Hand-over note, after the visit to the exhibit workshop.

The customer is a small firm that builds demonstrators to order, one client at a time, for schools and science fairs. It wants a desktop robot that solves a scrambled 3x3x3 puzzle cube in front of an audience, about ten a year.

A person types the colours into a laptop, which works out the solution and sends the moves over USB. The robot only has to turn the cube and show two short lines of text.

- Cube: 56 mm, up to 100 g. Its six centre caps pull off and may stay off. Under each is a square socket, 15.5 mm wide and 4 mm deep, its mouth 1.5 mm below the face.
- A solution of 25 quarter turns takes 5 s or less, in plain view.
- One solve every two minutes, all day, indoors.
- The presenter changes the cube without tools.
- Carry case: 300 x 300 mm with the plugs in, 310 mm high. Mass at most 3.5 kg.
- Supply: 12 V and at most 36 W, since many stands run on the client's battery packs.
- A stop switch cuts all motion. Nothing moves when power returns until someone starts a new solve.
- Visitors lean on exhibits. With the base held, it takes a hand's push of 100 N towards the cube, 160 mm above the table, and a sideways knock of 50 N, 240 mm up. It may rock, but nothing may break.
- It waits in parked cars, at up to 55 °C.
- Material and bought parts: 300 euros a robot at most, with no money for tooling.

The workshop has a CNC router, laser cutter, sheet folder, small lathe and mill, filament and resin printers, a paint booth and an electronics bench. Machining, castings, mouldings, springs and circuit boards can be ordered from outside.

# The design

**Twenty-five turns in five seconds**

Five seconds for 25 quarter turns is 0.2 s each, and that settles the layout. Two grippers would need only a few actuators, but they must roll the cube to reach some faces. If every second turn costs one roll and two jaw strokes at 0.1 s each, that adds 3.75 s and the solve takes about 7.5 s. Five fixed motors would leave the top open for loading, but each turn of the sixth face then becomes a long sequence of the others. So I put one motor on each face, six in all, with all the axes meeting in the cube's centre. The centres' sockets give me something square to drive.

At 250 rpm a quarter turn lasts 0.06 s. Ramps bring it to 0.1 s, which means 26 rad/s gained in 0.04 s, or 655 rad/s². Rotor and layer together are about 2.3 x 10⁻⁵ kg m², so acceleration takes 0.015 N m. I allow 0.05 N m for the cube's friction, 0.065 N m in all.

A NEMA 17 stepper, 38 mm long, holds 0.4 N m at 1.5 A. At that current six of them lose 6 x 2 x 1.5² x 2.3 Ω = 62 W in the windings, far over the supply limit. At 1 A they lose 27.6 W and hold 0.27 N m. I count on half of that at speed, 0.13 N m, which is twice the need. Gearheads of 30 mm would put 60 mm on the height, 333 mm against 310, and the torque doesn't call for them. Servos with encoders would see a lost step, but six of them don't fit 300 euros. I count steps from layers that the presenter jogs square at power-up.

**Holding the cube by its centres**

A turning layer reaches 56 x √2 / 2 = 39.6 mm from its axis. The motor flanges stand 56 mm from the centre, the pillars' inner faces 50 mm and the nearest parts of the bridge 46 mm, so the frame stays at least 6 mm clear.

Each coupler has an 11 mm shank, which passing layers clear by 3.9 mm, or 2.9 at the fillet by its head, and a plug 15.1 mm square that enters its socket by 3.5 mm. The 0.2 mm of play a side lets the plug slide in by hand, and costs 2 degrees each way. The controller overruns by two half steps, 1.8 degrees, to take this up. On the shaft there must be no play as well, so the D-bore is 0.03 mm tight a side and bottoms on the shaft's end. A set screw in a brass insert presses the flats together.

**Getting the cube out again**

Six plugs in six sockets lock the cube in. Unscrewing motors needs a tool, and hinged arms need pins and catches. I let each side motor slide outward with its pillar. Travel is 8 mm: the plug reaches 5 mm inside the cube's face, and the stickers add 0.15, so 2.85 mm stays clear.

Four shoulder screws hold each pillar through slots in the lid, each with a spring under the panel. The springs are of 0.6 mm wire, 8.3 mm free and 5 mm fitted, and press with about 9 N each. Four of them on two rubbing faces, at a friction of 0.3, give 22 N to slide a pillar. They also resist 0.8 N m of sideways tipping, three times a jammed motor's 0.27.

The top motor sits in a bridge that rests on the ears of the two side pillars. Tenons on its clips enter the ears as the pillars are pushed in, and lock it. With the side pillars out it lifts off, on a loop of its leads. The bottom motor stands in a fixed pedestal, and its plug places the cube. Pillars and bridge float by a few tenths and line up on theirs.

**Printed frame, plywood box**

Forty pillars and ten bridges a year can't pay for a mould, and the frame is all sloping seats and clips, so I print it. PLA softens near the 55 °C of a parked car. PETG keeps its shape to about 70 °C, and I use it for the couplers too. The pillar prints upright and hollow without support. The pedestal prints foot down, and the bridge top down with some support.

In 1.5 mm steel the box and lid would weigh about 2.4 kg and take the robot to about 4.8 kg. In plywood they weigh about 0.7 kg, and the router cuts it without tooling. Walls and lid panel are 6 mm, floor and skirt strips 4 mm, with grooves and rebates that square them up for gluing. The cube's axis stands 18 mm behind the middle of the lid, which leaves the front left corner for the display, two lines of 16 characters.

The floor carries one circuit board on six spacers, with a Nano controller, which takes the moves over USB, and six plug-in drivers. Each row of three drivers has its own 2 A fuse. The stop switch cuts the 12 V to every motor. The controller watches both rows and drops the sequence when either fails. It enables the drivers only while the cube turns: 5 s in every 120 leaves about 1.2 W on average in all six motors, so there is no fan, only slots in the rear wall.

Each motor's four leads pass the lid with their plug on, through a slot of 16 x 7 mm, and are tied below. Motor, display and supply plugs are of three families that don't mate. The leads have enough slack for the lid to lie on its rear edge behind the box, still plugged in, for service.

**Order of assembly**

The box is glued and pinned round its floor, then jack, switch and board go in. The lid gets its skirt, then the display. The couplers are pressed on with the shaft supported through the eye in the rear cap, so that the force misses the bearings. The bottom motor gets its coupler before the pedestal hides that eye. The pedestal and its motor are clamped by two long screws from below, and the four pillars follow. With the pillars pulled out, the cube goes on the bottom plug and the bridge comes down over it. Last, the lid goes on the box with four screws into tee nuts.

**Against the note**

- Solve time: 25 x 0.15 s = 3.75 s with 0.05 s to settle after each turn. To be tested, since friction differs between cubes.
- Plain view: open. A 45 mm pillar stands before each 56 mm side face, so the cube shows mainly at the corners, through gaps of 39 mm. The customer must say whether that is enough; if not, smaller motors on narrower pillars have to be worked out.
- Size: met. With the plugs in it is 250 mm wide, 256 deep and 273 high, against 300, 300 and 310.
- Mass: about 3.15 kg with the cube, by estimate, against 3.5. Met. The motors are 1.6 kg, the wood 0.7, the prints 0.45 if solid and the rest 0.4.
- Supply: 12 V is met. I estimate 1.4 A a row, so 35 W with the logic. That is close to 36 W, and the drivers' own resistance could take it over. It must be measured, and the motor current lowered if it is too much.
- Cube change without tools: met. Four pillars slide out, the bridge lifts off, and then the cube. The clamps asked for below must open by hand too.
- Stop and restart: the switch cuts the motor supply; the restart lock is software, to be tested.
- Push of 100 N: missed, until the pillars have the clamps described under the knock. The pillar's hollow section sees only 1.3 MPa (7,000 N mm x 22.75 / 126,000 mm⁴). But 8.1 N m is far more than the springs hold, so the pillar rocks, about 2 degrees at most before they go solid, and leans on the cube, which can push the opposite pillar out.
- Knock of 50 N: missed, for want of the same clamps. All of it on one leg of the bridge gives 13 MPa in the rails (50 N x 44 mm / 165 mm³). Along the span it exceeds the 22 N that holds a side pillar in. Across it, 50 N x 161 mm = 8 N m tips the two side pillars, whose springs hold 0.8 N m each. The plugs in the cube must take the rest. This is the price of a frame that opens by hand, and it is too high: before release each pillar's foot needs a clamp that the presenter closes by hand, to hold it down and in under the push as well as the knock. The clamps are not yet in the model that follows. Their shape and room are still to be worked out, above all at the back, where the pillar slides out to the lid's edge between two lead slots. So is their grip. The push asks for 8,100 N mm / 56.5 mm = 143 N down at a pillar's outer edge, with its toes as the pivot. The knock asks for 50 - 22 = 28 N inward beyond what the springs hold, and 8 / 2 - 0.8 = 3.2 N m against sideways tipping. Along the span it also pushes one pillar's ear outward, 112 mm above the lid, and 50 N x 112 mm = 5.6 N m tips that pillar over its foot's outer edge. The springs hold 36 N x 28.5 mm = 1 N m of this, so the clamp must take the other 4.6 N m by holding the foot's inner end down as well. Both loads are then to be tested with the clamps closed.
- 55 °C: PETG suits it; creep of the pressed couplers is to be tested.
- Duty: to be tested over a full day.
- Cost: not costed. Printed and routed pieces, plain steppers and plug-in modules keep it down, but material and bought parts must be priced against the 300 euros before release.

A lost step goes unseen, so after a jam or a hard knock the presenter has to square the layers and start again.

design.py (build123d, millimetres) builds the pieces and their assembly, and ends with product, the parts list, where each made piece names the folder of its shop programs. Its other words: bodies: what moves as one, the first standing still; joins: how the copies of a body hold; joints: a tree, each at 0 in the pose drawn; after: joints that move first; holds_by: the pair that keeps a setting, or hand, or load; lifts_off: kept on by its weight, or free to be pulled out; stops: copies that meet at the end of a range; loops: pins that close a linkage; cables: drawn only; order: each copy with the way it comes from, and how far; show: about six seconds of the product at work; comes_out: pulls right out; slack: loose by nature, but captive; along: threaded on before the wire is fixed; in_place: wound, tied or threaded where it sits; yearly: how many are made in a year; spec: the ratings, loads, sizes and flows of such a product; aside: pushed off its place meanwhile; drives: what moves each axis; tools: tool points with their payload. Part 1 of 2:

FILE: design.py
"""Six steppers round a 3x3x3 puzzle cube, in a printed frame on a plywood box."""

import math

from build123d import *


UP = (Align.CENTER, Align.CENTER, Align.MIN)
DOWN = (Align.CENTER, Align.CENTER, Align.MAX)

# Layout
LID_TOP = 81
AXIS_H = 98  # cube's centre above the lid
CENTRE_Z = LID_TOP + AXIS_H
FLANGE = 56  # motor flanges from the cube's centre
LID_Y = -18  # middle of the lid, in front of the cube
PLAY = 0.2  # a side, between printed faces and what is pushed into them
LIFT_PLAY = 0.3  # a side, round the ears and in their mortises; by this much the bridge floats on the top plug
CHAMFER = 0.5  # lead-ins
M3 = 3
M3_CLEAR = 3.4
M3_SINK = 6.4  # counterbore for a button head

# Motor: NEMA 17
MOTOR_S = 42.3
MOTOR_L = 38
MOTOR_FRONT = 8  # front cap
MOTOR_REAR = 9  # rear cap
STACK = MOTOR_L - MOTOR_FRONT - MOTOR_REAR
CAP_CORNER = 4.5
STACK_CORNER, STACK_BLEND = 6, 3
MOTOR_PITCH = 31
PILOT_D, PILOT_H = 22, 2
EYE_D = 8.5  # opening round the shaft in both caps
SHAFT_D, SHAFT_L = 5, 24
SHAFT_FLAT, FLAT_L = 4.5, 15
TIE_L, TIE_SINK_D, TIE_SINK = 30, 6.4, 2.6
BEARING_D, BEARING_W = 16, 5  # 625 bearings
FRONT_BEARING, REAR_BEARING = -5.5, -35.5  # their rear faces
WAVE_T = 0.5
YOKE_AF, BORE_D, POLE_W, SHOE_W, SHOE_T = 36, 26, 3.6, 8.4, 1.4
COIL_W, COIL_T, COIL_END = 8, 2.4, 3.4
AIR_GAP, ROTOR_TEETH, TOOTH_W, TOOTH_H, MAGNET_D, MAGNET_T = 0.15, 50, 0.7, 0.7, 22, 2
OUTLET_W, OUTLET_H, OUTLET_T = 7, 3, 2.6
OUTLET_Z = MOTOR_REAR / 2 - MOTOR_L
WIRE_D = 1.2
SEAT_S, SEAT_R = MOTOR_S + 2 * PLAY, 1
PILOT_HOLE = 22.5

# Pillars
FRAME_W = 45  # pillars, pedestal and bridge
PILLAR_IN, PILLAR_OUT = 50, 95.5
RIM_H = 81
PILLAR_R = 1
EAR_TOP = 19.5  # above the motor's axis
GUSSET_L, GUSSET_LOW, GUSSET_HIGH = 8.5, 10, 20
LUG_L, LUG_OUT, LUG_R = 10, 2.5, 5
LUG_LOW, LUG_HIGH = -3, 4.5  # from the rim
TONGUE_H, TONGUE_CORNER = 1.6, 4
TOE_L, TOE_W, TOE_H, TOE_SLOPE = 11, 6, 9, 5
PILLAR_WALL, PILLAR_FLOOR = 2, 11
CORBEL_TOP, CORBEL_H = 74, 6  # carries the motor plate
INSERT_D, INSERT_L, INSERT_HOLE = 4, 6, 9
FLANGE_GRIP = FLANGE - PILLAR_IN  # plastic under the head of a motor screw

# Each pillar slides on the lid, on four sprung shoulder screws in slots under its foot
TRAVEL = 8  # pulled out, its plug stands 2.85 clear of the stickers
GUIDE_X, GUIDE_PITCH, GUIDE_PLAY = (56, 78), 18, 0.3
SHOULDER_D, SHOULDER_L, SHOULDER_HEAD, SHOULDER_THREAD, SHOULDER_NECK = 4, 12, (7, 3), 7, (2.2, 1.5)
GUIDE_SLOT = (TRAVEL + SHOULDER_D + GUIDE_PLAY, SHOULDER_D + 2 * GUIDE_PLAY)
GUIDE_WASHER_T = 1
HOLD_WIRE, HOLD_D, HOLD_COILS, HOLD_FREE = 0.6, 6, 3, 8.3

# Pedestal
FOOT_T = 3
LOBE_R = 30
SOCKET_H = 13
SOCKET_FLOOR = AXIS_H - FLANGE - MOTOR_L
LEAD_NOTCH = 9

# Bridge, heights from the cube's centre
BRIDGE_TOP = 63
BRIDGE_UNDER = 53.5
BRIDGE_SEAT_X, BRIDGE_SEAT_UNDER = 26, 48.5
SHOULDER_X, SHOULDER_Z = 76.5, 45
LEG_BOTTOM = EAR_TOP
POCKET_W = 34
POCKETS = [(BRIDGE_SEAT_X, 44.5, 2), (48, 73.5, 0.5), (SHOULDER_X, 93, 0.5)]  # from, to, corner radius
CLIP_X0, CLIP_X1, CLIP_Y0, CLIP_Y1 = 46, 54.5, 19, 25.5
CLIP_BOTTOM, CLIP_KNEE, CLIP_TOP = 8.5, 23, 28.5
CAP_LUG_OUT, CAP_LUG_H = 2, 6
# A tenon in each clip enters the ear as the pillar is pushed in, and locks the bridge on; a knock of 50 N puts 25 N and 7 MPa on one
TENON_L, TENON_W, TENON_H = 3, 2, 5
TENON_Y, TENON_Z = CLIP_Y0 + TENON_W / 2, CLIP_BOTTOM + TENON_H / 2
BRIDGE_LIFT = 40

# Coupler
SHANK_D, SHANK_L, SHANK_BLEND = 11, 14, 1
HEAD_S, HEAD_T = 17.3, 0.6
PLUG_L = 5  # from the cube's face; head and tip stay 0.5 clear of the centre
BORE_GRIP = 0.03  # a side: the D-bore is pressed on, and its flat takes the torque without play
SET_SCREW_AT, SET_SCREW_HOLE = 4, 3
SET_SCREW_D, SET_SCREW_L, SET_INSERT_L, SET_INSERT_SINK = 2, 3, 2.5, 0.3  # set once; it presses the two flats together

# Cube
CUBE = 56
COUPLER_Z = FLANGE - CUBE / 2 - SHANK_L  # from the motor's flange
BORE_L = SHAFT_L - COUPLER_Z  # a coupler bottoms on its shaft's end
CAP_T, AXLE_PLAY = 1.5, 0.1
CUBE_GAP = 0.2
CUT = CUBE / 6  # the planes between the layers
CUBIE_R, CENTRE_R = 1.2, 3
STICKER_S, STICKER_R, STICKER_T = 15.5, 2, 0.15
CUBE_SOCKET, CUBE_SOCKET_L, SOCKET_R = 15.5, 4, 2
TRACK_R, FOOT_CUT, CORE_R, CORE_FLAT = 19.5, 4, 10, 9  # the feet's track
FOOT_PLAY = 0.5  # beside the feet of edges and corners
WELL_D, WELL_FLOOR, SPRING_L, AXLE_L = 5.8, 15, 5, 16

# Box and lid
LID_S = 242
SKIRT_H, SKIRT_T = 27, 4
PANEL_T = 6
PANEL_S = LID_S - 2 * SKIRT_T
BOX_S = 233
BOX_PLAY = (PANEL_S - BOX_S) / 2
BOX_X, BOX_Y = -BOX_PLAY, LID_Y + BOX_PLAY  # the lid screws draw the box against the left and rear skirts
LID_SCREWS, LID_SCREW_Z = (-55, 55), 63  # along each of these two
TEE_FLANGE, TEE_T, TEE_H, TEE_HOLE = 11, 0.8, 6, 4
WALL_H = LID_TOP - PANEL_T
WALL_T = 6
GROOVE = 2  # depth of grooves and rebates
WOOD_PLAY = 0.2
TONGUE_T, PANEL_R = 3, 4
FLOOR_T, FLOOR_Z = 4, 4
FLOOR_S = BOX_S - 2 * (WALL_T - GROOVE + WOOD_PLAY)
CUTTER_R = 1.5
SKIRT_NAILS = (59, 72)
WALL_NAILS = (18, 42, 66)
LEAD_HOLE, LEAD_NECK = 6, 4  # the front motor's hole, and the neck that leads into it from under the pillar
LEAD_HOLES = {"front": (26.5, -78), "right": (78, 27), "back": (-27, 82), "left": (-41, 72), "bottom": (27, 78), "top": (66, 41)}
PLUG_SLOT, KEYHOLE_X = (16, 7), 18.5  # passes a motor's plug
PLUG_SLOTS = [(KEYHOLE_X if name == "front" else x, y, 0 if name in ("right", "top") else 90) for name, (x, y) in LEAD_HOLES.items()]
TIE_TURNS = {"front": -30, "right": 70, "back": -90, "left": -150, "bottom": 0, "top": 180}  # from each hole to the tie that holds its leads
TIE_OFF, BUNDLE_D, DISPLAY_TIE = 16, 3, (-78, -72)
MOUNT_S, MOUNT_T, MOUNT_H, SADDLE = 12.5, 1, 3.2, (3, 6)
STRAP_W, STRAP_T, STRAP_HEAD = 2.5, 1, (5, 4.7, 3.6)
BUNDLE_Z = MOUNT_H + BUNDLE_D / 2
NOTCH_Y, NOTCH_L, NOTCH_W, NOTCH_DEEP = -99, 11, 4.5, 2  # the recess beside the display
USB_Y, USB_HOLE = 22, (14, 11)
JACK_X, JACK_Z, JACK_HOLE = -85, 20, 12.2
SWITCH_X, SWITCH_Z, SWITCH_HOLE, SWITCH_RECESS, SWITCH_PANEL = -45, 32, 20, 28, 2
VENT_X, VENT_Z, VENT_PITCH, VENTS, VENT_W, VENT_H = 35, 32, 12, 7, 4, 28

# Display: 1602 module
LCD_AT = (-74.5, -103.5)
LCD_W, LCD_H, LCD_PITCH, LCD_HOLE = 80, 36, (75, 31), 2.5
BEZEL_W, BEZEL_H, BEZEL_T, BEZEL_SHEET = 71.3, 24.3, 7.6, 0.5
VIEW_W, VIEW_H = 64.5, 16
WINDOW = (72, 25)
LCD_WASHER = 0.5
LCD_PILOT, LCD_PILOT_L = 1.6, 4.5
LCD_RELIEF = (40, 5)  # in the left wall's top edge
BACKPACK_AT, BACKPACK_SIZE, BACKPACK_SOCKET = (-13, 7.8), (41.5, 19), (-28, 7.8)
LCD_PINS, LCD_PIN_HOLE, LCD_PIN_PROUD = 16, 1, 1.4  # the backpack's header, soldered through the board
LCD_TAB = (4, 16, 3)  # the backlight's end, right of the bezel
# Pockets under the lid for the pins' ends and the backlight: middle, length, width, depth
LCD_POCKETS = [((LCD_AT[0] + BACKPACK_AT[0], LCD_AT[1] + LCD_PITCH[1] / 2 - 1), 43, 7, 2), ((LCD_AT[0] + BEZEL_W / 2 + 1, LCD_AT[1]), 9, 19, 3)]

# Carrier board, in the product's x and y
PCB_T = 1.6
BOARD_AT, BOARD_SIZE, BOARD_R = (-28, 12), (160, 100), 3
BOARD_HOLES = [(x, y) for x in (-103, -17, 47) for y in (-33, 57)]
BOARD_HOLE = 3.2
STANDOFF_L, STANDOFF_AF = 8, 5.5
BOARD_Z = FLOOR_Z + FLOOR_T + STANDOFF_L
BOARD_TOP = BOARD_Z + PCB_T
PIN, PIN_S, PIN_L, STRIP_H = 2.54, 0.64, 6, 8.5
CONTACT_GRIP = 0.04  # how far a sprung contact is drawn into its pin
CONTACT_S = PIN_S - CONTACT_GRIP
MODULE_Z = BOARD_TOP + STRIP_H + PIN  # underside of the plugged modules
NANO_AT, NANO_SIZE, NANO_ROWS, NANO_PINS = (-86, USB_Y), (43.2, 17.8), 6 * PIN, 15
USB_SOCKET, USB_PROUD, USB_SHELL, USB_GRIP = (9.2, 7.7, 4), 1.7, (6.5, 6.8, 3), (20, 11, 8)  # USB mini-B
USB_X = NANO_AT[0] - NANO_SIZE[0] / 2 - USB_PROUD
USB_Z = MODULE_Z + PCB_T + USB_SOCKET[2] / 2
DRIVER_SIZE, DRIVER_ROWS, DRIVER_PINS = (20.3, 15.2), 5 * PIN, 8
DRIVER_PITCH, DRIVER_X, DRIVER_Y, SOCKET_OFF = 32, -1, 18, 15
DRIVERS = {name: (DRIVER_X + column * DRIVER_PITCH, BOARD_AT[1] + row * DRIVER_Y, row) for name, column, row in
           (("right", 1, -1), ("left", -1, 1), ("front", -1, -1), ("back", 0, 1), ("top", 0, -1), ("bottom", 1, 1))}
LCD_SOCKET_AT, POWER_SOCKET_AT = (-86, -26), (-90, 51)
XH = dict(poles=4, pitch=2.5, long=12.4, wide=5.75, high=7, off=-0.5)  # JST XH, 3 A
PH = dict(poles=4, pitch=2, long=9.9, wide=4.5, high=6, off=-0.55)  # JST PH, for the display: it mates with no motor's plug or socket
VH = dict(poles=2, pitch=3.96, long=8.8, wide=8.4, high=9.4, off=0)  # JST VH, 10 A
FUSES_AT, FUSE_PEG, POWER_PIN_HOLE = {1: (-68, POWER_SOCKET_AT[1]), -1: (-57, -12)}, 2.7, 1.7  # one fuse for each row of drivers
SHROUD_T, SHROUD_FLOOR, PLUG_PROUD = 0.8, 2, 2.8

# Each face: the way out of the cube, the side on which the motor's leads leave, its stickers
FACES = {
    "right": ((1, 0, 0), (0, 1, 0), "Red"),
    "left": ((-1, 0, 0), (0, 1, 0), "Orange"),
    "front": ((0, -1, 0), (1, 0, 0), "Blue"),
    "back": ((0, 1, 0), (-1, 0, 0), "Green"),
    "top": ((0, 0, 1), (0, 1, 0), "Yellow"),
    "bottom": ((0, 0, -1), (0, 1, 0), "White"),
}
QUARTERS = (0, 90, 180, 270)
MOTOR_HOLES = [(x * MOTOR_PITCH / 2, y * MOTOR_PITCH / 2) for x, y in ((1, 1), (-1, -1), (-1, 1), (1, -1))]
PEDESTAL_HOLES = MOTOR_HOLES[:2]
GUIDES = [(x, side * GUIDE_PITCH / 2) for x in GUIDE_X for side in (-1, 1)]
GUIDE_SLOTS = [(x + (TRAVEL - GUIDE_PLAY) / 2, y) for x, y in GUIDES]  # the right pillar's; their outer ends stop it
SKIRT_HOLES = [(x, LID_SCREW_Z - LID_TOP + SKIRT_H) for x in LID_SCREWS]
TEE_HOLES = {wall: [(x + off, LID_SCREW_Z) for x in LID_SCREWS] for wall, off in (("rear", -BOX_X), ("left", LID_Y - BOX_Y))}
LCD_HOLES = [(LCD_AT[0] + x * LCD_PITCH[0] / 2, LCD_AT[1] + y * LCD_PITCH[1] / 2) for x in (-1, 1) for y in (-1, 1)]


def octagon(side, corner):
    """A square with its corners cut off."""
    with BuildSketch() as outline:
        Rectangle(side, side)
        chamfer(outline.vertices(), corner)
    return outline.sketch


def corner_lug(out, rows):
    """The lugs round the two outer corners of a motor seat; rows of (height, how far they stand out)."""
    with BuildPart() as lug:
        for z, proud in rows:
            with BuildSketch(Plane.XY.offset(z)) as section:
                with Locations((PILLAR_OUT - LUG_L, FRAME_W / 2 - LUG_L)):
                    Rectangle(LUG_L + proud, LUG_L + proud, align=Align.MIN)
                fillet(section.vertices().sort_by(Axis((0, 0, 0), (1, 1, 0)))[-1], LUG_R - out + proud)
        loft(ruled=True)
        mirror(about=Plane.XZ)
    return lug.part


# ---------------------------------------------------------------- printed frame


def make_pillar():
    """Stands along +x of the robot's axis, on z = 0."""
    half, toe = FRAME_W / 2, PILLAR_IN - TOE_L
    lugs = corner_lug(LUG_OUT, [(RIM_H + LUG_LOW, 0), (RIM_H + LUG_LOW + LUG_OUT, LUG_OUT), (RIM_H + LUG_HIGH, LUG_OUT)])
    cradle = octagon(SEAT_S, CAP_CORNER + PLAY / 2)
    with BuildPart() as pillar:
        with BuildSketch(Plane.XZ):  # column, gussets and motor plate
            Polygon((PILLAR_IN, 0), (PILLAR_OUT, 0), (PILLAR_OUT, RIM_H), (FLANGE + GUSSET_L, RIM_H), (FLANGE + GUSSET_L, RIM_H + GUSSET_LOW),
                    (FLANGE, RIM_H + GUSSET_HIGH), (FLANGE, AXIS_H + EAR_TOP), (PILLAR_IN, AXIS_H + EAR_TOP), align=None)
        extrude(amount=half, both=True)
        chamfer(pillar.faces().sort_by(Axis.Z)[-1].edges(), CHAMFER)
        fillet(pillar.edges().filter_by(Axis.Z).group_by(Axis.X)[-1], PILLAR_R)
        add(lugs)
        with BuildSketch():  # tongue, which slides between the pedestal's lobes and stops on its socket
            Polygon((half, TONGUE_CORNER - half), (half + TONGUE_CORNER, -half), (PILLAR_IN, -half), (PILLAR_IN, half), (half + TONGUE_CORNER, half), (half, half - TONGUE_CORNER), align=None)
        extrude(amount=TONGUE_H)
        with BuildSketch(Plane.XZ.offset(half), Plane.XZ.offset(TOE_W - half)):  # toes
            Polygon((toe, 0), (PILLAR_IN, 0), (PILLAR_IN, TOE_H), (toe + TOE_SLOPE, TOE_H), (toe, TOE_H - TOE_SLOPE), align=None)
        extrude(amount=-TOE_W)
        with BuildSketch(Plane.YZ.offset(FLANGE)):  # NEMA 17 cradle
            with Locations((0, AXIS_H + PLAY)):
                add(cradle)
        extrude(amount=MOTOR_L + PLAY, mode=Mode.SUBTRACT)
        with BuildSketch(Plane.XZ):  # hollow, open under the motor
            Polygon((PILLAR_IN + PILLAR_WALL, PILLAR_FLOOR), (PILLAR_OUT - PILLAR_WALL - 1, PILLAR_FLOOR), (PILLAR_OUT - PILLAR_WALL - 1, AXIS_H), (FLANGE, AXIS_H),
                    (FLANGE, CORBEL_TOP), (PILLAR_IN + PILLAR_WALL, CORBEL_TOP - CORBEL_H), align=None)
        extrude(amount=half - PILLAR_WALL, both=True, mode=Mode.SUBTRACT)
        with Locations(*GUIDES):  # heat-set inserts
            Cylinder(INSERT_D / 2, INSERT_HOLE, align=UP, mode=Mode.SUBTRACT)
        with BuildSketch(Plane.YZ.offset(PILLAR_IN)):  # slot for the motor's pilot
            with Locations((0, AXIS_H)):
                Circle(PILOT_HOLE / 2)
                Rectangle(PILOT_HOLE, 2 * EAR_TOP, align=(Align.CENTER, Align.MIN))
        extrude(amount=FLANGE - PILLAR_IN, mode=Mode.SUBTRACT)
        with Locations(Plane((PILLAR_IN, 0, AXIS_H + MOTOR_PITCH / 2), (0, 1, 0), (-1, 0, 0))):
            with GridLocations(MOTOR_PITCH, 0, 2, 1):
                Hole(M3_CLEAR / 2, FLANGE_GRIP)
        with BuildSketch(Plane.YZ.offset(PILLAR_IN)):  # mortises for the bridge's tenons
            with Locations((-TENON_Y, AXIS_H + TENON_Z), (TENON_Y, AXIS_H + TENON_Z)):
                Rectangle(TENON_W + 2 * LIFT_PLAY, TENON_H + 2 * LIFT_PLAY)
        extrude(amount=TENON_L + CHAMFER, mode=Mode.SUBTRACT)
    return pillar.part


def make_pedestal():
    half, edge = FRAME_W / 2, FRAME_W / 2 + PLAY
    with BuildPart() as pedestal:
        with BuildSketch() as lobe:  # a quarter disc and the neck that ties it to the socket
            with Locations((edge, edge)):
                Circle(LOBE_R)
                Rectangle(LOBE_R, LOBE_R, align=Align.MIN, mode=Mode.INTERSECT)
            Polygon((half, edge - TONGUE_CORNER), (half + TONGUE_CORNER, edge), (edge, half + TONGUE_CORNER), (edge - TONGUE_CORNER, half), align=None)
            mirror(about=Plane.YZ)
            mirror(about=Plane.XZ)
        extrude(amount=FOOT_T)
        Box(FRAME_W, FRAME_W, SOCKET_H, align=UP)
        with BuildSketch(Plane.XY.offset(SOCKET_FLOOR)):  # takes the rear cap of a NEMA 17
            RectangleRounded(SEAT_S, SEAT_S, SEAT_R)
        extrude(amount=SOCKET_H, mode=Mode.SUBTRACT)
        with Locations((0, half, SOCKET_FLOOR + 2)):  # way out for the leads
            Box(LEAD_NOTCH, LEAD_NOTCH, SOCKET_H, align=UP, mode=Mode.SUBTRACT)
        with Locations(*PEDESTAL_HOLES):
            Hole(M3_CLEAR / 2)
    return pedestal.part


def make_bridge():
    """Built about the cube's centre."""
    half, wall, jaw = FRAME_W / 2, PILLAR_IN - LIFT_PLAY, FRAME_W / 2 + LIFT_PLAY
    lugs = corner_lug(CAP_LUG_OUT + 2, [(LEG_BOTTOM, CAP_LUG_OUT), (LEG_BOTTOM + CAP_LUG_OUT, CAP_LUG_OUT), (LEG_BOTTOM + CAP_LUG_H, 0)])
    channel = octagon(SEAT_S, CAP_CORNER)
    with BuildPart() as bridge:
        with BuildSketch(Plane.XZ):
            Polygon((0, BRIDGE_SEAT_UNDER), (BRIDGE_SEAT_X, BRIDGE_SEAT_UNDER), (BRIDGE_SEAT_X, BRIDGE_UNDER), (PILLAR_IN, BRIDGE_UNDER), (PILLAR_IN, LEG_BOTTOM),
                    (PILLAR_OUT, LEG_BOTTOM), (PILLAR_OUT, SHOULDER_Z), (SHOULDER_X, BRIDGE_TOP), (0, BRIDGE_TOP), align=None)
        extrude(amount=half, both=True)
        chamfer([edge for edge in bridge.edges() if abs(edge.center().Y) > half - CHAMFER and edge.bounding_box().max.Z > BRIDGE_TOP - CHAMFER and edge.center().X > CHAMFER], CHAMFER)
        add(lugs)
        for side in (1, -1):  # clips, which take the ears of a side pillar
            for z, x0, y1 in ((CLIP_BOTTOM, CLIP_X0, CLIP_Y1), (CLIP_KNEE, CLIP_X0, CLIP_Y1), (CLIP_TOP, PILLAR_IN, half)):
                with BuildSketch(Plane.XY.offset(z)):
                    with Locations(((x0 + CLIP_X1) / 2, side * (CLIP_Y0 + y1) / 2)):
                        Rectangle(CLIP_X1 - x0, y1 - CLIP_Y0)
            loft(ruled=True)
        with BuildSketch():
            for x0, x1, radius in POCKETS:
                with Locations(((x0 + x1) / 2, 0)):
                    RectangleRounded(x1 - x0, POCKET_W, radius)
        extrude(amount=BRIDGE_TOP, mode=Mode.SUBTRACT)
        with BuildSketch(Plane.XY.offset(CLIP_BOTTOM)):  # room for the ears, with a lead-in
            Polygon((wall, 0), (CLIP_X1, 0), (CLIP_X1, jaw + 1), (CLIP_X1 - 1, jaw), (wall, jaw), align=None)
            mirror(about=Plane.XZ)
        extrude(amount=LEG_BOTTOM - CLIP_BOTTOM, mode=Mode.SUBTRACT)
        for y in (-TENON_Y, TENON_Y):  # tenons, with a lead-in
            for x, less in ((wall, 0), (PILLAR_IN + TENON_L - CHAMFER, 0), (PILLAR_IN + TENON_L, 2 * CHAMFER)):
                with BuildSketch(Plane.YZ.offset(x)):
                    with Locations((y, TENON_Z)):
                        Rectangle(TENON_W - less, TENON_H - less)
            loft(ruled=True)
        with BuildSketch(Plane.YZ.offset(FLANGE)):  # channel in which the side motor slides
            add(channel)
        extrude(amount=PILLAR_OUT + CAP_LUG_OUT - FLANGE, mode=Mode.SUBTRACT)
        mirror(about=Plane.YZ)
        with BuildSketch(Plane.XY.offset(FLANGE)):  # NEMA 17 seat
            RectangleRounded(SEAT_S, SEAT_S, SEAT_R)
        extrude(amount=BRIDGE_TOP - FLANGE, mode=Mode.SUBTRACT)
        with Locations(Location((0, 0, BRIDGE_SEAT_UNDER), (180, 0, 0))):
            Hole(PILOT_HOLE / 2)
            with Locations(*MOTOR_HOLES):
                CounterBoreHole(M3_CLEAR / 2, M3_SINK / 2, FLANGE - BRIDGE_SEAT_UNDER - FLANGE_GRIP)
    return bridge.part


def make_coupler():
    """z = 0 is the end toward the motor; the flat lies at -y, the set screw opposite."""
    plug, bore = CUBE_SOCKET - 2 * PLAY, SHAFT_D / 2 - BORE_GRIP
    neck = (HEAD_S - plug) / 2
    with BuildPart() as coupler:
        Cylinder(SHANK_D / 2, SHANK_L, align=UP)
        chamfer(coupler.edges().group_by(Axis.Z)[0], CHAMFER)
        tip = SHANK_L + PLUG_L
        for z, side in ((SHANK_L, HEAD_S), (SHANK_L + HEAD_T, HEAD_S), (SHANK_L + HEAD_T + neck, plug), (tip - CHAMFER, plug), (tip, plug - 2 * CHAMFER)):
            with BuildSketch(Plane.XY.offset(z)):  # head in place of the centre cap, and the plug under it
                RectangleRounded(side, side, SOCKET_R + (side - CUBE_SOCKET) / 2)
        loft(ruled=True)
        fillet(coupler.edges().filter_by_position(Axis.Z, SHANK_L, SHANK_L).sort_by(SortBy.LENGTH)[-1], SHANK_BLEND)
        with BuildSketch():  # D-bore for a 5 mm NEMA 17 shaft
            Circle(bore)
            with Locations((0, SHAFT_D / 2 - SHAFT_FLAT + BORE_GRIP)):
                Rectangle(SHANK_D, SHANK_D, align=(Align.CENTER, Align.MAX), mode=Mode.SUBTRACT)
        extrude(amount=BORE_L, mode=Mode.SUBTRACT)
        Cone(bore + CHAMFER, bore - CHAMFER, 2 * CHAMFER, align=UP, mode=Mode.SUBTRACT)
        with Locations(Location((0, 0, SET_SCREW_AT), (-90, 0, 0))):
            Cylinder(SET_SCREW_HOLE / 2, SHANK_D, align=UP, mode=Mode.SUBTRACT)
    return coupler.part


# ---------------------------------------------------------------- box and lid


def make_lid_panel():
    """Underside on z = 0, the robot's axis at the origin."""
    reach = PANEL_S + 2 * (GROOVE - WOOD_PLAY)
    with BuildPart() as panel:
        with Locations((0, LID_Y)):
            Box(PANEL_S, PANEL_S, PANEL_T, align=UP)
        chamfer(panel.edges().group_by(Axis.Z)[-1], CHAMFER)
        with BuildSketch():  # tongue
            with Locations((0, LID_Y)):
                RectangleRounded(reach, reach, PANEL_R)
        extrude(amount=TONGUE_T)
        with BuildSketch():
            with Locations(LCD_AT):
                RectangleRounded(*WINDOW, CUTTER_R)
            with Locations(LEAD_HOLES["front"]):
                Circle(LEAD_HOLE / 2)
                Rectangle(LEAD_HOLES["front"][0] - KEYHOLE_X, LEAD_NECK, align=(Align.MAX, Align.CENTER))
            with Locations(*[Location((x, y), turn) for x, y, turn in PLUG_SLOTS]):
                SlotOverall(*PLUG_SLOT)
            with PolarLocations(0, 4):
                with Locations(*GUIDE_SLOTS):
                    SlotOverall(*GUIDE_SLOT)
            with Locations(*PEDESTAL_HOLES):
                Circle(M3_CLEAR / 2)
        extrude(amount=PANEL_T, mode=Mode.SUBTRACT)
        for at, length, width, depth in LCD_POCKETS:
            with BuildSketch():
                with Locations(at):
                    RectangleRounded(length, width, CUTTER_R)
            extrude(amount=depth, mode=Mode.SUBTRACT)
        with BuildSketch(Plane.XY.offset(PANEL_T)):
            with Locations((-PANEL_S / 2, NOTCH_Y)):
                RectangleRounded(2 * NOTCH_W, NOTCH_L, CUTTER_R)
        extrude(amount=-NOTCH_DEEP, mode=Mode.SUBTRACT)
        with Locations(*LCD_HOLES):
            Cylinder(LCD_PILOT / 2, LCD_PILOT_L, align=UP, mode=Mode.SUBTRACT)
    return panel.part


def make_skirt():
    """Outer face on z = 0, lower edge on y = 0; its end at -x covers the next strip's end."""
    wide = TONGUE_T + WOOD_PLAY
    with BuildPart() as skirt:
        with Locations((-LID_S / 2, 0)):
            Box(LID_S - SKIRT_T, SKIRT_H, SKIRT_T, align=Align.MIN)
        with BuildSketch(Plane.XY.offset(SKIRT_T)):  # stopped groove for the panel's tongue
            with Locations((GROOVE, SKIRT_H - PANEL_T + TONGUE_T / 2)):
                SlotOverall(LID_S, wide)
        extrude(amount=-GROOVE, mode=Mode.SUBTRACT)
    return skirt.part


def make_drilled_skirt():
    blank = make_skirt()
    with BuildPart() as skirt:
        add(blank)
        with Locations(*SKIRT_HOLES):
            Hole(M3_CLEAR / 2)
    return skirt.part


def wall_blank():
    """Outer face on z = 0, lower edge on y = 0, x = 0 in the middle of the box's side."""
    with BuildPart() as wall:
        with Locations((WALL_T - GROOVE - BOX_S / 2, 0)):
            Box(BOX_S - WALL_T + GROOVE, WALL_H, WALL_T, align=Align.MIN)
        with BuildSketch(Plane.XY.offset(WALL_T)):  # rebate for the next wall, groove for the floor
            with Locations((BOX_S / 2 - WALL_T, 0)):
                Rectangle(WALL_T, WALL_H, align=Align.MIN)
            with Locations((0, FLOOR_Z)):
                Rectangle(BOX_S, FLOOR_T + WOOD_PLAY, align=(Align.CENTER, Align.MIN))
        extrude(amount=-GROOVE, mode=Mode.SUBTRACT)
    return wall.part


def make_plain_wall():
    return wall_blank()


def make_left_wall():
    blank = wall_blank()
    with BuildPart() as wall:
        add(blank)
        with BuildSketch():
            with Locations((USB_Y - BOX_Y, USB_Z)):
                RectangleRounded(*USB_HOLE, CUTTER_R)
            with Locations((LCD_AT[1] - BOX_Y, WALL_H)):
                RectangleRounded(LCD_RELIEF[0], 2 * LCD_RELIEF[1], CUTTER_R)
            with Locations(*TEE_HOLES["left"]):
                Circle(TEE_HOLE / 2)
        extrude(amount=WALL_T, mode=Mode.SUBTRACT)
    return wall.part


def make_rear_wall():
    blank = wall_blank()
    with BuildPart() as wall:
        add(blank)
        with BuildSketch():
            with Locations((JACK_X, JACK_Z)):
                Circle(JACK_HOLE / 2)
            with Locations((SWITCH_X, SWITCH_Z)):
                Circle(SWITCH_HOLE / 2)
            with Locations((VENT_X, VENT_Z)):
                with GridLocations(VENT_PITCH, 0, VENTS, 1):
                    SlotOverall(VENT_H, VENT_W, rotation=90)
            with Locations(*TEE_HOLES["rear"]):
                Circle(TEE_HOLE / 2)
        extrude(amount=WALL_T, mode=Mode.SUBTRACT)
        with Locations((SWITCH_X, SWITCH_Z, SWITCH_PANEL)):  # thins the wall for the switch's wings
            Cylinder(SWITCH_RECESS / 2, WALL_T, align=UP, mode=Mode.SUBTRACT)
    return wall.part


def make_floor():
    with BuildPart() as floor:
        with Locations((BOX_X, BOX_Y)):
            Box(FLOOR_S, FLOOR_S, FLOOR_T, align=UP)
        with Locations(*BOARD_HOLES):
            Hole(M3_CLEAR / 2)
    return floor.part


# ---------------------------------------------------------------- electronics


def make_carrier_board():
    with BuildPart() as board:
        with BuildSketch():
            with Locations(BOARD_AT):
                RectangleRounded(*BOARD_SIZE, BOARD_R)
            with Locations(*BOARD_HOLES):
                Circle(BOARD_HOLE / 2, mode=Mode.SUBTRACT)
            with Locations(*FUSES_AT.values()):
                Circle(FUSE_PEG / 2, mode=Mode.SUBTRACT)
            with Locations(POWER_SOCKET_AT):
                with GridLocations(VH["pitch"], 0, 2, 1):
                    Circle(POWER_PIN_HOLE / 2, mode=Mode.SUBTRACT)
        extrude(amount=PCB_T)
    return board.part


def socket_strips(pins, rows):
    """The two socket strips under a module."""
    with BuildPart() as strips:
        with GridLocations(0, rows, 1, 2):
            Box(pins * PIN, PIN, STRIP_H, align=UP)
        with Locations((0, 0, STRIP_H)):
            with GridLocations(PIN, rows, pins, 2):
                Box(CONTACT_S, CONTACT_S, PIN_L + CHAMFER, align=DOWN, mode=Mode.SUBTRACT)
    return strips.part


def make_driver_socket():
    return socket_strips(DRIVER_PINS, DRIVER_ROWS)


def make_controller_socket():
    return socket_strips(NANO_PINS, NANO_ROWS)


def module(size, pins, rows):
    """A small board on two pin headers; its underside is z = 0."""
    with BuildPart() as board:
        Box(*size, PCB_T, align=UP)
        with GridLocations(0, rows, 1, 2):
            Box(pins * PIN, PIN - 0.1, PIN, align=DOWN)
        with Locations((0, 0, -PIN - PIN_L)):
            with GridLocations(PIN, rows, pins, 2):
                Box(PIN_S, PIN_S, PIN_L + PIN + PCB_T + 1, align=UP)
    return board.part


def make_driver():
    blank = module(DRIVER_SIZE, DRIVER_PINS, DRIVER_ROWS)
    with BuildPart() as driver:
        add(blank)
        with Locations((0, 0, PCB_T)):
            Box(5, 5, 1, align=UP)  # A4988
            with Locations((-7.5, -2)):
                Cylinder(1.5, 1.4, align=UP)  # current trimmer
    return driver.part


def make_heat_sink():
    with BuildPart() as sink:
        Box(9, 9, 5, align=UP)
        with Locations((0, 0, 1.2)):
            with GridLocations(0, 2.05, 1, 4):
                Box(9, 1.25, 5, align=UP, mode=Mode.SUBTRACT)
    return sink.part


def make_controller():
    blank = module(NANO_SIZE, NANO_PINS, NANO_ROWS)
    with BuildPart() as nano:
        add(blank)
        with Locations((0, 0, PCB_T)):
            Box(7, 7, 1.2, rotation=(0, 0, 45), align=UP)  # ATmega328P
            with Locations((9, 0)):
                Box(3, 6, 2, align=UP)  # reset button
        with Locations((USB_X - NANO_AT[0], 0, USB_Z - MODULE_Z)):
            Box(*USB_SOCKET, align=(Align.MIN, Align.CENTER, Align.CENTER))
            Box(*USB_SHELL, align=(Align.MIN, Align.CENTER, Align.CENTER), mode=Mode.SUBTRACT)
    return nano.part


def make_usb_plug():
    """The grip's front is x = 0; the lead leaves toward -x."""
    with BuildPart() as plug:
        Box(*USB_GRIP, align=(Align.MAX, Align.CENTER, Align.CENTER))
        fillet(plug.edges().filter_by(Axis.X), 2)
        Box(USB_SHELL[0], USB_SHELL[1], USB_SHELL[2] + CONTACT_GRIP, align=(Align.MIN, Align.CENTER, Align.CENTER))
    return plug.part


def shrouded_socket(poles, pitch, long, wide, high, off):
    with BuildPart() as socket:
        with Locations((0, off)):
            Box(long, wide, high, align=UP)
        with Locations((0, off, SHROUD_FLOOR)):
            Box(long - 2 * SHROUD_T, wide - 2 * SHROUD_T, high, align=UP, mode=Mode.SUBTRACT)
        with Locations((0, off - wide / 2, SHROUD_FLOOR)):
            with GridLocations((poles - 1) * pitch, 0, 2, 1):
                Box(1, 2 * SHROUD_T, high, align=UP, mode=Mode.SUBTRACT)  # keyways
        with GridLocations(pitch, 0, poles, 1):
            Box(PIN_S, PIN_S, high - 1, align=UP)
    return socket.part


def keyed_plug(poles, pitch, long, wide, high, off):
    """Drawn as it sits in its socket."""
    with BuildPart() as plug:
        with Locations((0, off, SHROUD_FLOOR)):
            Box(long - 2 * SHROUD_T, wide - 2 * SHROUD_T, high - SHROUD_FLOOR + PLUG_PROUD, align=UP)
        with Locations((0, off, high + PLUG_PROUD)):
            Box(long, wide - 2 * SHROUD_T, 1, align=DOWN)  # finger grip
        with Locations((0, off - wide / 2 + SHROUD_T, SHROUD_FLOOR)):
            with GridLocations((poles - 1) * pitch, 0, 2, 1):
                Box(0.8, 2 * SHROUD_T, high - SHROUD_FLOOR, align=UP)  # keys
        with GridLocations(pitch, 0, poles, 1):
            Box(CONTACT_S, CONTACT_S, high, align=UP, mode=Mode.SUBTRACT)
    return plug.part


def make_lead_socket():
    return shrouded_socket(**XH)


def make_lead_plug():
    return keyed_plug(**XH)


def make_display_socket():
    return shrouded_socket(**PH)


def make_display_plug():
    return keyed_plug(**PH)


def make_power_socket():
    return shrouded_socket(**VH)


def make_power_plug():
    return keyed_plug(**VH)


def make_tie_mount():
    """Its sticky face is z = 0; the leads run along y."""
    with BuildPart() as mount:
        with BuildSketch():
            RectangleRounded(MOUNT_S, MOUNT_S, 1.5)
        extrude(amount=MOUNT_T)
        Box(*SADDLE, MOUNT_H, align=UP)
        with Locations((0, 0, MOUNT_T)):
            Box(SADDLE[0], STRAP_W + 1, STRAP_T + 0.2, align=UP, mode=Mode.SUBTRACT)
    return mount.part


def make_cable_tie():
    """Drawn tight round the mount's saddle and the leads."""
    low, inner = MOUNT_T + 0.2, BUNDLE_D / 2
    with BuildPart() as tie:
        with BuildSketch(Plane.XZ):
            for r, floor, mode in ((inner + STRAP_T, low, Mode.ADD), (inner, low + STRAP_T, Mode.SUBTRACT)):
                with Locations((0, BUNDLE_Z)):
                    Circle(r, mode=mode)
                    Rectangle(2 * r, BUNDLE_Z - floor, align=(Align.CENTER, Align.MAX), mode=mode)
        extrude(amount=STRAP_W / 2, both=True)
        with Locations((0, 0, BUNDLE_Z + inner + STRAP_T / 2)):
            Box(*STRAP_HEAD, align=UP)
    return tie.part


# Barrel socket for a 5.5 x 2.5 plug; z = 0 is the wall's outer face
JACK_PIN, JACK_MOUTH, JACK_DEEP, BARREL_D = 2.45, 6.3, 10, 5.5
JACK_FLANGE, JACK_FLANGE_H, JACK_NECK, JACK_LEN = 13.8, 2, 12, 14
JACK_NUT, JACK_NUT_H, JACK_TAGS, JACK_TAG = 14, 4.3, (0, -4, 4), (2.2, 0.4, 4.5)  # tags: centre pin, sleeve, and an unused switch
DC_GRIP_D, DC_GRIP_L, DC_TAIL_Z, DC_TAIL_L = 10, 16, 13, 18


def make_jack():
    with BuildPart() as jack:
        Cylinder(JACK_NECK / 2, JACK_LEN, align=DOWN)
        Cylinder(JACK_FLANGE / 2, JACK_FLANGE_H, align=UP)
        chamfer(jack.edges().group_by(Axis.Z)[-1], CHAMFER)
        with Locations((0, 0, JACK_FLANGE_H)):
            Cylinder(JACK_MOUTH / 2, JACK_DEEP, align=DOWN, mode=Mode.SUBTRACT)
        with Locations((0, 0, JACK_FLANGE_H - JACK_DEEP)):
            Cylinder(JACK_PIN / 2, JACK_DEEP - 1, align=UP)
        with Locations(*[(0, y, -JACK_LEN) for y in JACK_TAGS]):
            Box(*JACK_TAG, align=DOWN)
    return jack.part


def make_jack_nut():
    with BuildPart() as nut:
        with BuildSketch():
            RegularPolygon(JACK_NUT / 2, 6, major_radius=False)
            Circle(JACK_NECK / 2, mode=Mode.SUBTRACT)
        extrude(amount=-JACK_NUT_H)
    return nut.part


def make_supply_plug():
    """Angled; drawn as it sits in the barrel socket."""
    with BuildPart() as plug:
        with Locations((0, 0, JACK_FLANGE_H)):
            Cylinder(BARREL_D / 2, JACK_DEEP - CHAMFER, align=DOWN)
            Cylinder((JACK_PIN - CONTACT_GRIP) / 2, JACK_DEEP, align=DOWN, mode=Mode.SUBTRACT)
            Cylinder(DC_GRIP_D / 2, DC_GRIP_L, align=UP)
        fillet(plug.edges().group_by(Axis.Z)[-1], 1.5)
        with Locations(Location((0, 0, DC_TAIL_Z), (0, 90, 0))):
            Cone(3.4, 2.2, DC_TAIL_L, align=UP)
    return plug.part


# Round rocker switch; z = 0 is the wall's outer face
SWITCH_BEZEL, SWITCH_LIP, SWITCH_DEPTH, ROCKER_D, ROCKER_TIP = 23, 2, 14, 16.6, 10
SWITCH_TABS, SWITCH_TAB = (-3.5, 3.5), (4.8, 0.8, 8)


def make_switch():
    r = SWITCH_HOLE / 2 - 0.15
    with BuildPart() as switch:
        Cylinder(SWITCH_BEZEL / 2, SWITCH_LIP, align=UP)
        fillet(switch.edges().group_by(Axis.Z)[-1], SWITCH_LIP / 2)
        Cylinder(r, SWITCH_DEPTH, align=DOWN)
        with BuildSketch(Plane.XZ):  # sprung wings, which catch behind the wall
            Polygon((r - 1, -SWITCH_PANEL), (r - 1, 1 - SWITCH_DEPTH), (r - 0.4, 1 - SWITCH_DEPTH), (r + 0.7, -SWITCH_PANEL - 0.6), (r + 0.7, -SWITCH_PANEL), align=None)
            mirror(about=Plane.YZ)
        extrude(amount=2, both=True)
        Sphere(ROCKER_D / 2 + 0.2, mode=Mode.SUBTRACT)
        with Locations(*[(0, y, -SWITCH_DEPTH) for y in SWITCH_TABS]):
            Box(*SWITCH_TAB, align=DOWN)
    return switch.part


def make_rocker():
    r = ROCKER_D / 2
    with BuildPart() as rocker:
        with Locations(Location((0, 0, 0), (ROCKER_TIP, 0, 0))):
            Sphere(r)
            with Locations((0, 0, -r / 2)):
                Box(2 * r, 2 * r, r, align=DOWN, mode=Mode.SUBTRACT)
            for side, align in ((1, Align.MIN), (-1, Align.MAX)):
                with Locations(Location((0, 0, SWITCH_LIP), (side * ROCKER_TIP, 0, 0))):
                    Box(3 * r, 3 * r, 2 * r, align=(Align.CENTER, align, Align.MIN), mode=Mode.SUBTRACT)
    return rocker.part


# ---------------------------------------------------------------- display; z = 0 is its board's front face


def make_display_board():
    with BuildPart() as board:
        Box(LCD_W, LCD_H, PCB_T, align=DOWN)
        with GridLocations(*LCD_PITCH, 2, 2):
            Hole(LCD_HOLE / 2)
        with Locations((BACKPACK_AT[0], LCD_PITCH[1] / 2)):
            with GridLocations(PIN, 0, LCD_PINS, 1):
                Hole(LCD_PIN_HOLE / 2)
        with Locations((BEZEL_W / 2, 0)):
            Box(*LCD_TAB, align=(Align.MIN, Align.CENTER, Align.MIN))
    return board.part


def make_display_bezel():
    with BuildPart() as bezel:
        with BuildSketch():
            RectangleRounded(BEZEL_W, BEZEL_H, 0.8)
        extrude(amount=BEZEL_T)
        Box(BEZEL_W - 2 * BEZEL_SHEET, BEZEL_H - 2 * BEZEL_SHEET, BEZEL_T - BEZEL_SHEET, align=UP, mode=Mode.SUBTRACT)
        Box(VIEW_W, VIEW_H, BEZEL_T, align=UP, mode=Mode.SUBTRACT)
        with Locations((0, 0, BEZEL_T)):
            with GridLocations(0, (VIEW_H + BEZEL_H) / 2, 1, 2):
                Box(VIEW_W, 1, BEZEL_SHEET, mode=Mode.SUBTRACT)  # stiffening beads
    return bezel.part


def make_display_glass():
    with BuildPart() as glass:
        Box(BEZEL_W - 2 * BEZEL_SHEET, BEZEL_H - 2 * BEZEL_SHEET, BEZEL_T - BEZEL_SHEET, align=UP)
    return glass.part


def make_display_backpack():
    with BuildPart() as backpack:  # I2C board
        with Locations((BACKPACK_AT[0], LCD_PITCH[1] / 2, -PCB_T)):
            Box(LCD_PINS * PIN, PIN, PIN, align=DOWN)
            with GridLocations(PIN, 0, LCD_PINS, 1):
                Box(PIN_S, PIN_S, PCB_T + LCD_PIN_PROUD, align=UP)
        with Locations((*BACKPACK_AT, -PCB_T - PIN)):
            Box(*BACKPACK_SIZE, PCB_T, align=DOWN)
            with Locations((10, -1, -PCB_T)):
                Box(6.5, 6.5, 4.8, align=DOWN)  # contrast trimmer
            with Locations((-2, -1, -PCB_T)):
                Box(7.5, 10.3, 2.4, align=DOWN)  # PCF8574
    return backpack.part


# ---------------------------------------------------------------- motor; z = 0 is its flange, the leads leave at -y


def coil_room():
    """The ring-shaped room for the coil ends in either cap."""
    with BuildSketch() as room:
        RegularPolygon(YOKE_AF / 2 + 0.5, 8, major_radius=False, rotation=22.5)
        Circle(BEARING_D / 2 + 2, mode=Mode.SUBTRACT)
    return room.sketch


def make_motor_front_cap():
    outline, room = octagon(MOTOR_S, CAP_CORNER), coil_room()
    with BuildPart() as cap:
        extrude(outline, amount=-MOTOR_FRONT)
        Cylinder(PILOT_D / 2, PILOT_H, align=UP)
        chamfer(cap.edges().group_by(Axis.Z)[-1], 0.3)
        Hole(EYE_D / 2)
        with Locations(*MOTOR_HOLES):
            Hole(M3 / 2)
        with Locations((0, 0, FRONT_BEARING + BEARING_W)):
            Cylinder(BEARING_D / 2, MOTOR_FRONT, align=DOWN, mode=Mode.SUBTRACT)
        with BuildSketch(Plane.XY.offset(-MOTOR_FRONT)):
            add(room)
        extrude(amount=COIL_END + 1, mode=Mode.SUBTRACT)
    return cap.part


def make_motor_rear_cap():
    outline, room = octagon(MOTOR_S, CAP_CORNER), coil_room()
    with BuildPart() as cap:
        with BuildSketch(Plane.XY.offset(-MOTOR_L)):
            add(outline)
        extrude(amount=MOTOR_REAR)
        chamfer(cap.edges().group_by(Axis.Z)[0], 0.6)
        with Locations(Location((0, 0, -MOTOR_L), (180, 0, 0))):
            Hole(EYE_D / 2)
            with Locations(*MOTOR_HOLES):
                CounterBoreHole(M3_CLEAR / 2, TIE_SINK_D / 2, TIE_SINK)
        with Locations((0, 0, REAR_BEARING - WAVE_T)):
            Cylinder(BEARING_D / 2, MOTOR_REAR, align=UP, mode=Mode.SUBTRACT)
        with BuildSketch(Plane.XY.offset(MOTOR_REAR - MOTOR_L)):
            add(room)
        extrude(amount=-COIL_END - 2, mode=Mode.SUBTRACT)
        with Locations((0, -MOTOR_S / 2, OUTLET_Z)):
            Box(OUTLET_W, 2 * OUTLET_T, OUTLET_H, mode=Mode.SUBTRACT)
    return cap.part


def make_motor_outlet():
    with BuildPart() as outlet:  # the grommet from which the four leads come
        with Locations((0, (OUTLET_T - MOTOR_S) / 2, OUTLET_Z)):
            Box(OUTLET_W, OUTLET_T, OUTLET_H)
    return outlet.part


def make_motor_stator():
    outline = octagon(MOTOR_S, STACK_CORNER)
    with BuildPart() as stator:
        with BuildSketch(Plane.XY.offset(-MOTOR_FRONT)) as laminations:
            add(outline)
            fillet(laminations.vertices(), STACK_BLEND)
            RegularPolygon(YOKE_AF / 2, 8, major_radius=False, rotation=22.5, mode=Mode.SUBTRACT)
            with PolarLocations(BORE_D / 2 - 1, 8):  # poles and their shoes
                Rectangle((YOKE_AF - BORE_D) / 2 + 2, POLE_W, align=(Align.MIN, Align.CENTER))
                Rectangle(SHOE_T + 1, SHOE_W, align=(Align.MIN, Align.CENTER))
            Circle(BORE_D / 2, mode=Mode.SUBTRACT)
            with Locations(*MOTOR_HOLES):
                Circle(M3_CLEAR / 2, mode=Mode.SUBTRACT)
        extrude(amount=-STACK)
    return stator.part


def make_motor_coils():
    with BuildPart() as coil:
        with BuildSketch(Plane.YZ.offset(BORE_D / 2 + SHOE_T + 0.3)):
            with Locations((0, -MOTOR_FRONT - STACK / 2)):
                RectangleRounded(COIL_W, STACK + 2 * COIL_END, COIL_END)
                Rectangle(POLE_W, STACK, mode=Mode.SUBTRACT)
        extrude(amount=COIL_T)
    with BuildPart() as coils:
        with PolarLocations(0, 8):
            add(coil.part)
    return coils.part


def make_motor_insulators():
    with BuildPart() as rings:
        for z in (-MOTOR_FRONT, -MOTOR_FRONT - STACK - COIL_END):
            with BuildSketch(Plane.XY.offset(z)):
                RegularPolygon(YOKE_AF / 2 + 0.4, 8, major_radius=False, rotation=22.5)
                RegularPolygon(YOKE_AF / 2 - 0.6, 8, major_radius=False, rotation=22.5, mode=Mode.SUBTRACT)
            extrude(amount=COIL_END)
    return rings.part


def make_motor_bearing():
    with BuildPart() as bearing:  # 625-2Z
        Cylinder(BEARING_D / 2, BEARING_W, align=UP)
        Hole(SHAFT_D / 2 + 0.02)
        for z in (0, BEARING_W - 0.3):
            with BuildSketch(Plane.XY.offset(z)):  # shields
                Circle(BEARING_D / 2 - 1.3)
                Circle(SHAFT_D / 2 + 1.2, mode=Mode.SUBTRACT)
            extrude(amount=0.3, mode=Mode.SUBTRACT)
    return bearing.part


def make_motor_washer():
    with BuildPart() as washer:  # preloads the bearings
        Cylinder(BEARING_D / 2 - 0.2, WAVE_T, align=DOWN)
        Hole(BEARING_D / 2 - 2.5)
    return washer.part


def make_motor_rotor():
    """Shaft, spacers, magnet and the two toothed cups, half a tooth apart."""
    radius, cup = BORE_D / 2 - AIR_GAP, (STACK - MAGNET_T) / 2
    with BuildPart() as rotor:
        with Locations((0, 0, REAR_BEARING)):
            Cylinder(SHAFT_D / 2, SHAFT_L - REAR_BEARING, align=UP)
        chamfer(rotor.edges().filter_by(GeomType.CIRCLE), 0.3)
        with Locations((0, SHAFT_D / 2 - SHAFT_FLAT, SHAFT_L)):
            Box(SHAFT_D, SHAFT_D, FLAT_L, align=(Align.CENTER, Align.MAX, Align.MAX), mode=Mode.SUBTRACT)
        with Locations((0, 0, FRONT_BEARING)):
            Cylinder(SHAFT_D / 2 + 1.2, FRONT_BEARING - REAR_BEARING - BEARING_W, align=DOWN)
        with Locations((0, 0, -MOTOR_FRONT - STACK / 2)):
            Cylinder(MAGNET_D / 2, MAGNET_T)
        for z, turn in ((-MOTOR_FRONT, 0), (-MOTOR_FRONT - cup - MAGNET_T, 180 / ROTOR_TEETH)):
            with BuildSketch(Plane.XY.offset(z)):
                Circle(radius - TOOTH_H)
                with PolarLocations(radius, ROTOR_TEETH, start_angle=turn):
                    Rectangle(2 * TOOTH_H, TOOTH_W, align=(Align.MAX, Align.CENTER))
            extrude(amount=-cup)
    return rotor.part


# ---------------------------------------------------------------- cube; each piece is built about the cube's centre

NEAR, FAR = CUT + CUBE_GAP / 2, CUBE / 2  # an outer layer's two faces
MIDDLE = 2 * CUT - CUBE_GAP  # width of the middle layer


def cube_foot(high, low):
    """The part of an edge or corner that runs under its neighbours."""
    near = FOOT_CUT + FOOT_PLAY
    with BuildPart() as foot:
        with Locations((near, near, low)):
            Box(TRACK_R, TRACK_R, high - low, align=Align.MIN)
        Sphere(TRACK_R - CUBE_GAP / 2, rotation=(0, 0, 180), mode=Mode.INTERSECT)
        Sphere(CORE_R + CUBE_GAP / 2, rotation=(0, 0, 180), mode=Mode.SUBTRACT)
    return foot.part

def make_cube_corner():
    foot = cube_foot(TRACK_R + 1, FOOT_CUT + FOOT_PLAY)
    with BuildPart() as corner:
        with Locations((NEAR, NEAR, NEAR)):
            Box(FAR - NEAR, FAR - NEAR, FAR - NEAR, align=Align.MIN)
        fillet(corner.edges(), CUBIE_R)
        add(foot)
    return corner.part


def make_cube_edge():
    web = FOOT_CUT - FOOT_PLAY
    foot = cube_foot(web, -web)
    with BuildPart() as edge:
        with Locations((NEAR, NEAR, -MIDDLE / 2)):
            Box(FAR - NEAR, FAR - NEAR, MIDDLE, align=Align.MIN)
        fillet(edge.edges(), CUBIE_R)
        Sphere(TRACK_R + CUBE_GAP / 2, rotation=(0, 0, 180), mode=Mode.SUBTRACT)
        with Locations((NEAR, NEAR, -web)):
            Box(CUT, CUT, 2 * web, align=Align.MIN)
        add(foot)
    return edge.part


def make_cube_centre():
    """Without its cap."""
    rim = CUBE / 2 - CAP_T
    with BuildPart() as centre:
        with BuildSketch(Plane.XY.offset(rim)):
            RectangleRounded(MIDDLE, MIDDLE, CENTRE_R)
        extrude(amount=CUT - rim)
        Sphere(TRACK_R + CUBE_GAP / 2, rotation=(90, 0, 0), mode=Mode.SUBTRACT)
        with Locations((0, 0, CORE_FLAT + CUBE_GAP / 2)):  # stem
            Cylinder(FOOT_CUT - CUBE_GAP, rim - CORE_FLAT - 1, align=UP)
        for z, grow in ((rim, CHAMFER), (rim - CHAMFER, 0), (rim - CUBE_SOCKET_L, 0)):  # socket
            with BuildSketch(Plane.XY.offset(z)):
                RectangleRounded(CUBE_SOCKET + 2 * grow, CUBE_SOCKET + 2 * grow, SOCKET_R + grow)
        loft(ruled=True, mode=Mode.SUBTRACT)
        with Locations((0, 0, rim)):
            CounterBoreHole(M3 / 2 + AXLE_PLAY, WELL_D / 2, rim - WELL_FLOOR)
    return centre.part


def make_cube_core():
    with BuildPart() as core:
        Sphere(CORE_R - CUBE_GAP / 2)
        Box(2 * CORE_FLAT, 2 * CORE_FLAT, 2 * CORE_FLAT, mode=Mode.INTERSECT)
        with Locations(*[Plane(Vector(out) * CORE_FLAT, z_dir=out) for out, _, _ in FACES.values()]):
            Hole(M3 / 2, CORE_FLAT - 3)
    return core.part


def make_cube_axle():
    with BuildPart() as axle:  # the screw on which a centre turns
        with Locations((0, 0, WELL_FLOOR + SPRING_L)):
            Cylinder(M3 / 2, AXLE_L, align=DOWN)
            Cylinder(WELL_D / 2 - 0.3, 2, align=UP)
    return axle.part


def make_cube_spring():
    with BuildPart() as spring:
        with Locations((0, 0, WELL_FLOOR)):
            Cylinder(WELL_D / 2 - 0.4, SPRING_L, align=UP)
            Hole(M3 / 2 + 0.3)
    return spring.part


def make_sticker():
    with BuildPart() as sticker:
        with BuildSketch():
            RectangleRounded(STICKER_S, STICKER_S, STICKER_R)
        extrude(amount=STICKER_T)
    return sticker.part


# ---------------------------------------------------------------- fasteners


def button_screw(length):
    """ISO 7380, M3."""
    with BuildPart() as screw:
        with BuildSketch(Plane.XZ):
            with BuildLine():
                Polyline((1.15, 1.65), (0, 1.65), (0, -length), (1.15, -length), (M3 / 2, 0.36 - length), (M3 / 2, 0), (2.85, 0), (2.85, 0.25))
                RadiusArc((2.85, 0.25), (1.15, 1.65), -3.2)
            make_face()
        revolve(axis=Axis.Z)
        with BuildSketch(Plane.XY.offset(1.65)):
            RegularPolygon(1, 6, major_radius=False)
        extrude(amount=-1.1, mode=Mode.SUBTRACT)
    return screw.part


def pan_screw(d, length, head, high, point):
    """Pan head with a cross recess."""
    with BuildPart() as screw:
        Cylinder(head / 2, high, align=UP)
        fillet(screw.edges().group_by(Axis.Z)[-1], high / 2)
        Cylinder(d / 2, length - point, align=DOWN)
        with Locations((0, 0, -length)):
            Cone(max(d / 2 - point, 0.2), d / 2, point, align=UP)
        with Locations((0, 0, high)):
            for turn in (0, 90):
                Box(d, d / 4, high * 0.6, rotation=(0, 0, turn), align=DOWN, mode=Mode.SUBTRACT)
    return screw.part


def ring(bore, outside, thick, align=UP):
    with BuildPart() as washer:
        Cylinder(outside / 2, thick, align=align)
        Hole(bore / 2)
    return washer.part


def make_motor_screw():
    return button_screw(10)


def make_lid_screw():
    return button_screw(12)


def make_pillar_screw():
    """Shoulder screw; its shoulder seats on z = 0."""
    with BuildPart() as screw:
        Cylinder(SHOULDER_D / 2, SHOULDER_L, align=UP)
        with Locations((0, 0, SHOULDER_L)):
            Cylinder(SHOULDER_HEAD[0] / 2, SHOULDER_HEAD[1], align=UP)
        Cylinder(SHOULDER_NECK[0] / 2, SHOULDER_NECK[1], align=DOWN)
        with Locations((0, 0, -SHOULDER_NECK[1])):
            Cylinder(M3 / 2, SHOULDER_THREAD - SHOULDER_NECK[1], align=DOWN)
        chamfer(screw.edges().group_by(Axis.Z)[0] + screw.edges().group_by(Axis.Z)[-1], 0.3)
        with BuildSketch(Plane.XY.offset(SHOULDER_L + SHOULDER_HEAD[1])):
            RegularPolygon(1, 6, major_radius=False)
        extrude(amount=-1.5, mode=Mode.SUBTRACT)
    return screw.part


HOLD_FITTED = SHOULDER_L - PANEL_T - GUIDE_WASHER_T


def make_pillar_spring():
    with BuildPart() as spring:
        Cylinder(HOLD_D / 2, HOLD_FITTED, align=UP)
        Hole(HOLD_D / 2 - HOLD_WIRE)
    return spring.part


def make_pillar_washer():
    return ring(4.3, 12, GUIDE_WASHER_T)


def make_tee_nut():
    with BuildPart() as nut:  # the flange lies on the wood at z = 0; its four prongs are left out
        Cylinder(TEE_FLANGE / 2, TEE_T, align=UP)
        Cylinder(TEE_HOLE / 2, TEE_H - TEE_T, align=DOWN)
        Hole(M3 / 2)
    return nut.part


def make_floor_screw():
    return button_screw(8)


def make_board_screw():
    return button_screw(5)


def make_tie_screw():
    return pan_screw(M3, TIE_L, 5.6, 2.4, 0.36)


def make_pedestal_screw():
    with BuildPart() as screw:  # ISO 4762, M3
        Cylinder(M3 / 2, 45, align=DOWN)
        chamfer(screw.edges().group_by(Axis.Z)[0], 0.36)
        Cylinder(5.5 / 2, M3, align=UP)
        with BuildSketch(Plane.XY.offset(M3)):
            RegularPolygon(1.25, 6, major_radius=False)
        extrude(amount=-1.5, mode=Mode.SUBTRACT)
    return screw.part


def make_display_screw():
    return pan_screw(2.2, 6.5, 4.2, 1.8, 1.76)


def make_set_screw():
    with BuildPart() as screw:
        Cylinder(SET_SCREW_D / 2, SET_SCREW_L, align=DOWN)
        chamfer(screw.edges().group_by(Axis.Z)[0], 0.24)
        with BuildSketch():
            RegularPolygon(0.45, 6, major_radius=False)
        extrude(amount=-1.2, mode=Mode.SUBTRACT)
    return screw.part


def make_coupler_insert():
    return ring(SET_SCREW_D, SET_SCREW_HOLE, SET_INSERT_L, DOWN)


WASHER_T = 0.8


def make_washer():
    return ring(3.2, 9, WASHER_T)


def make_display_washer():
    return ring(2.7, 6, LCD_WASHER)


def make_insert():
    return ring(M3, INSERT_D, INSERT_L, DOWN)


def make_standoff():
    with BuildPart() as standoff:
        with BuildSketch():
            RegularPolygon(STANDOFF_AF / 2, 6, major_radius=False)
            Circle(M3 / 2, mode=Mode.SUBTRACT)
        extrude(amount=STANDOFF_L)
    return standoff.part


def make_nail():
    with BuildPart() as nail:
        with BuildSketch(Plane.XZ):
            Polygon((0, 0), (0, -15), (0.05, -15), (0.5, -13.4), (0.5, -1.1), (0.75, -0.5), (0.75, 0), align=None)
        revolve(axis=Axis.Z)
    return nail.part


# ---------------------------------------------------------------- places

CENTRE = Vector(0, 0, CENTRE_Z)
FLIP = Rot(180, 0, 0)
MOTOR_AT = {name: Plane(CENTRE + Vector(out) * FLANGE, Vector(side).cross(Vector(out)), -Vector(out)).location for name, (out, side, _) in FACES.items()}
FACE_AT = {name: Plane(CENTRE, side, out).location for name, (out, side, _) in FACES.items()}
COUPLER_AT = Pos(0, 0, COUPLER_Z)
PILLAR_AT = {name: Location((0, 0, LID_TOP), (0, 0, turn)) for name, turn in (("right", 0), ("left", 180), ("front", 270), ("back", 90))}
SIDE_AT = {name: Rot(0, 0, turn) for name, turn in zip(("front", "right", "rear", "left"), QUARTERS)}
WALL_AT = {name: Pos(BOX_X, BOX_Y) * at * Plane((0, -BOX_S / 2, 0), (-1, 0, 0), (0, 1, 0)).location for name, at in SIDE_AT.items()}
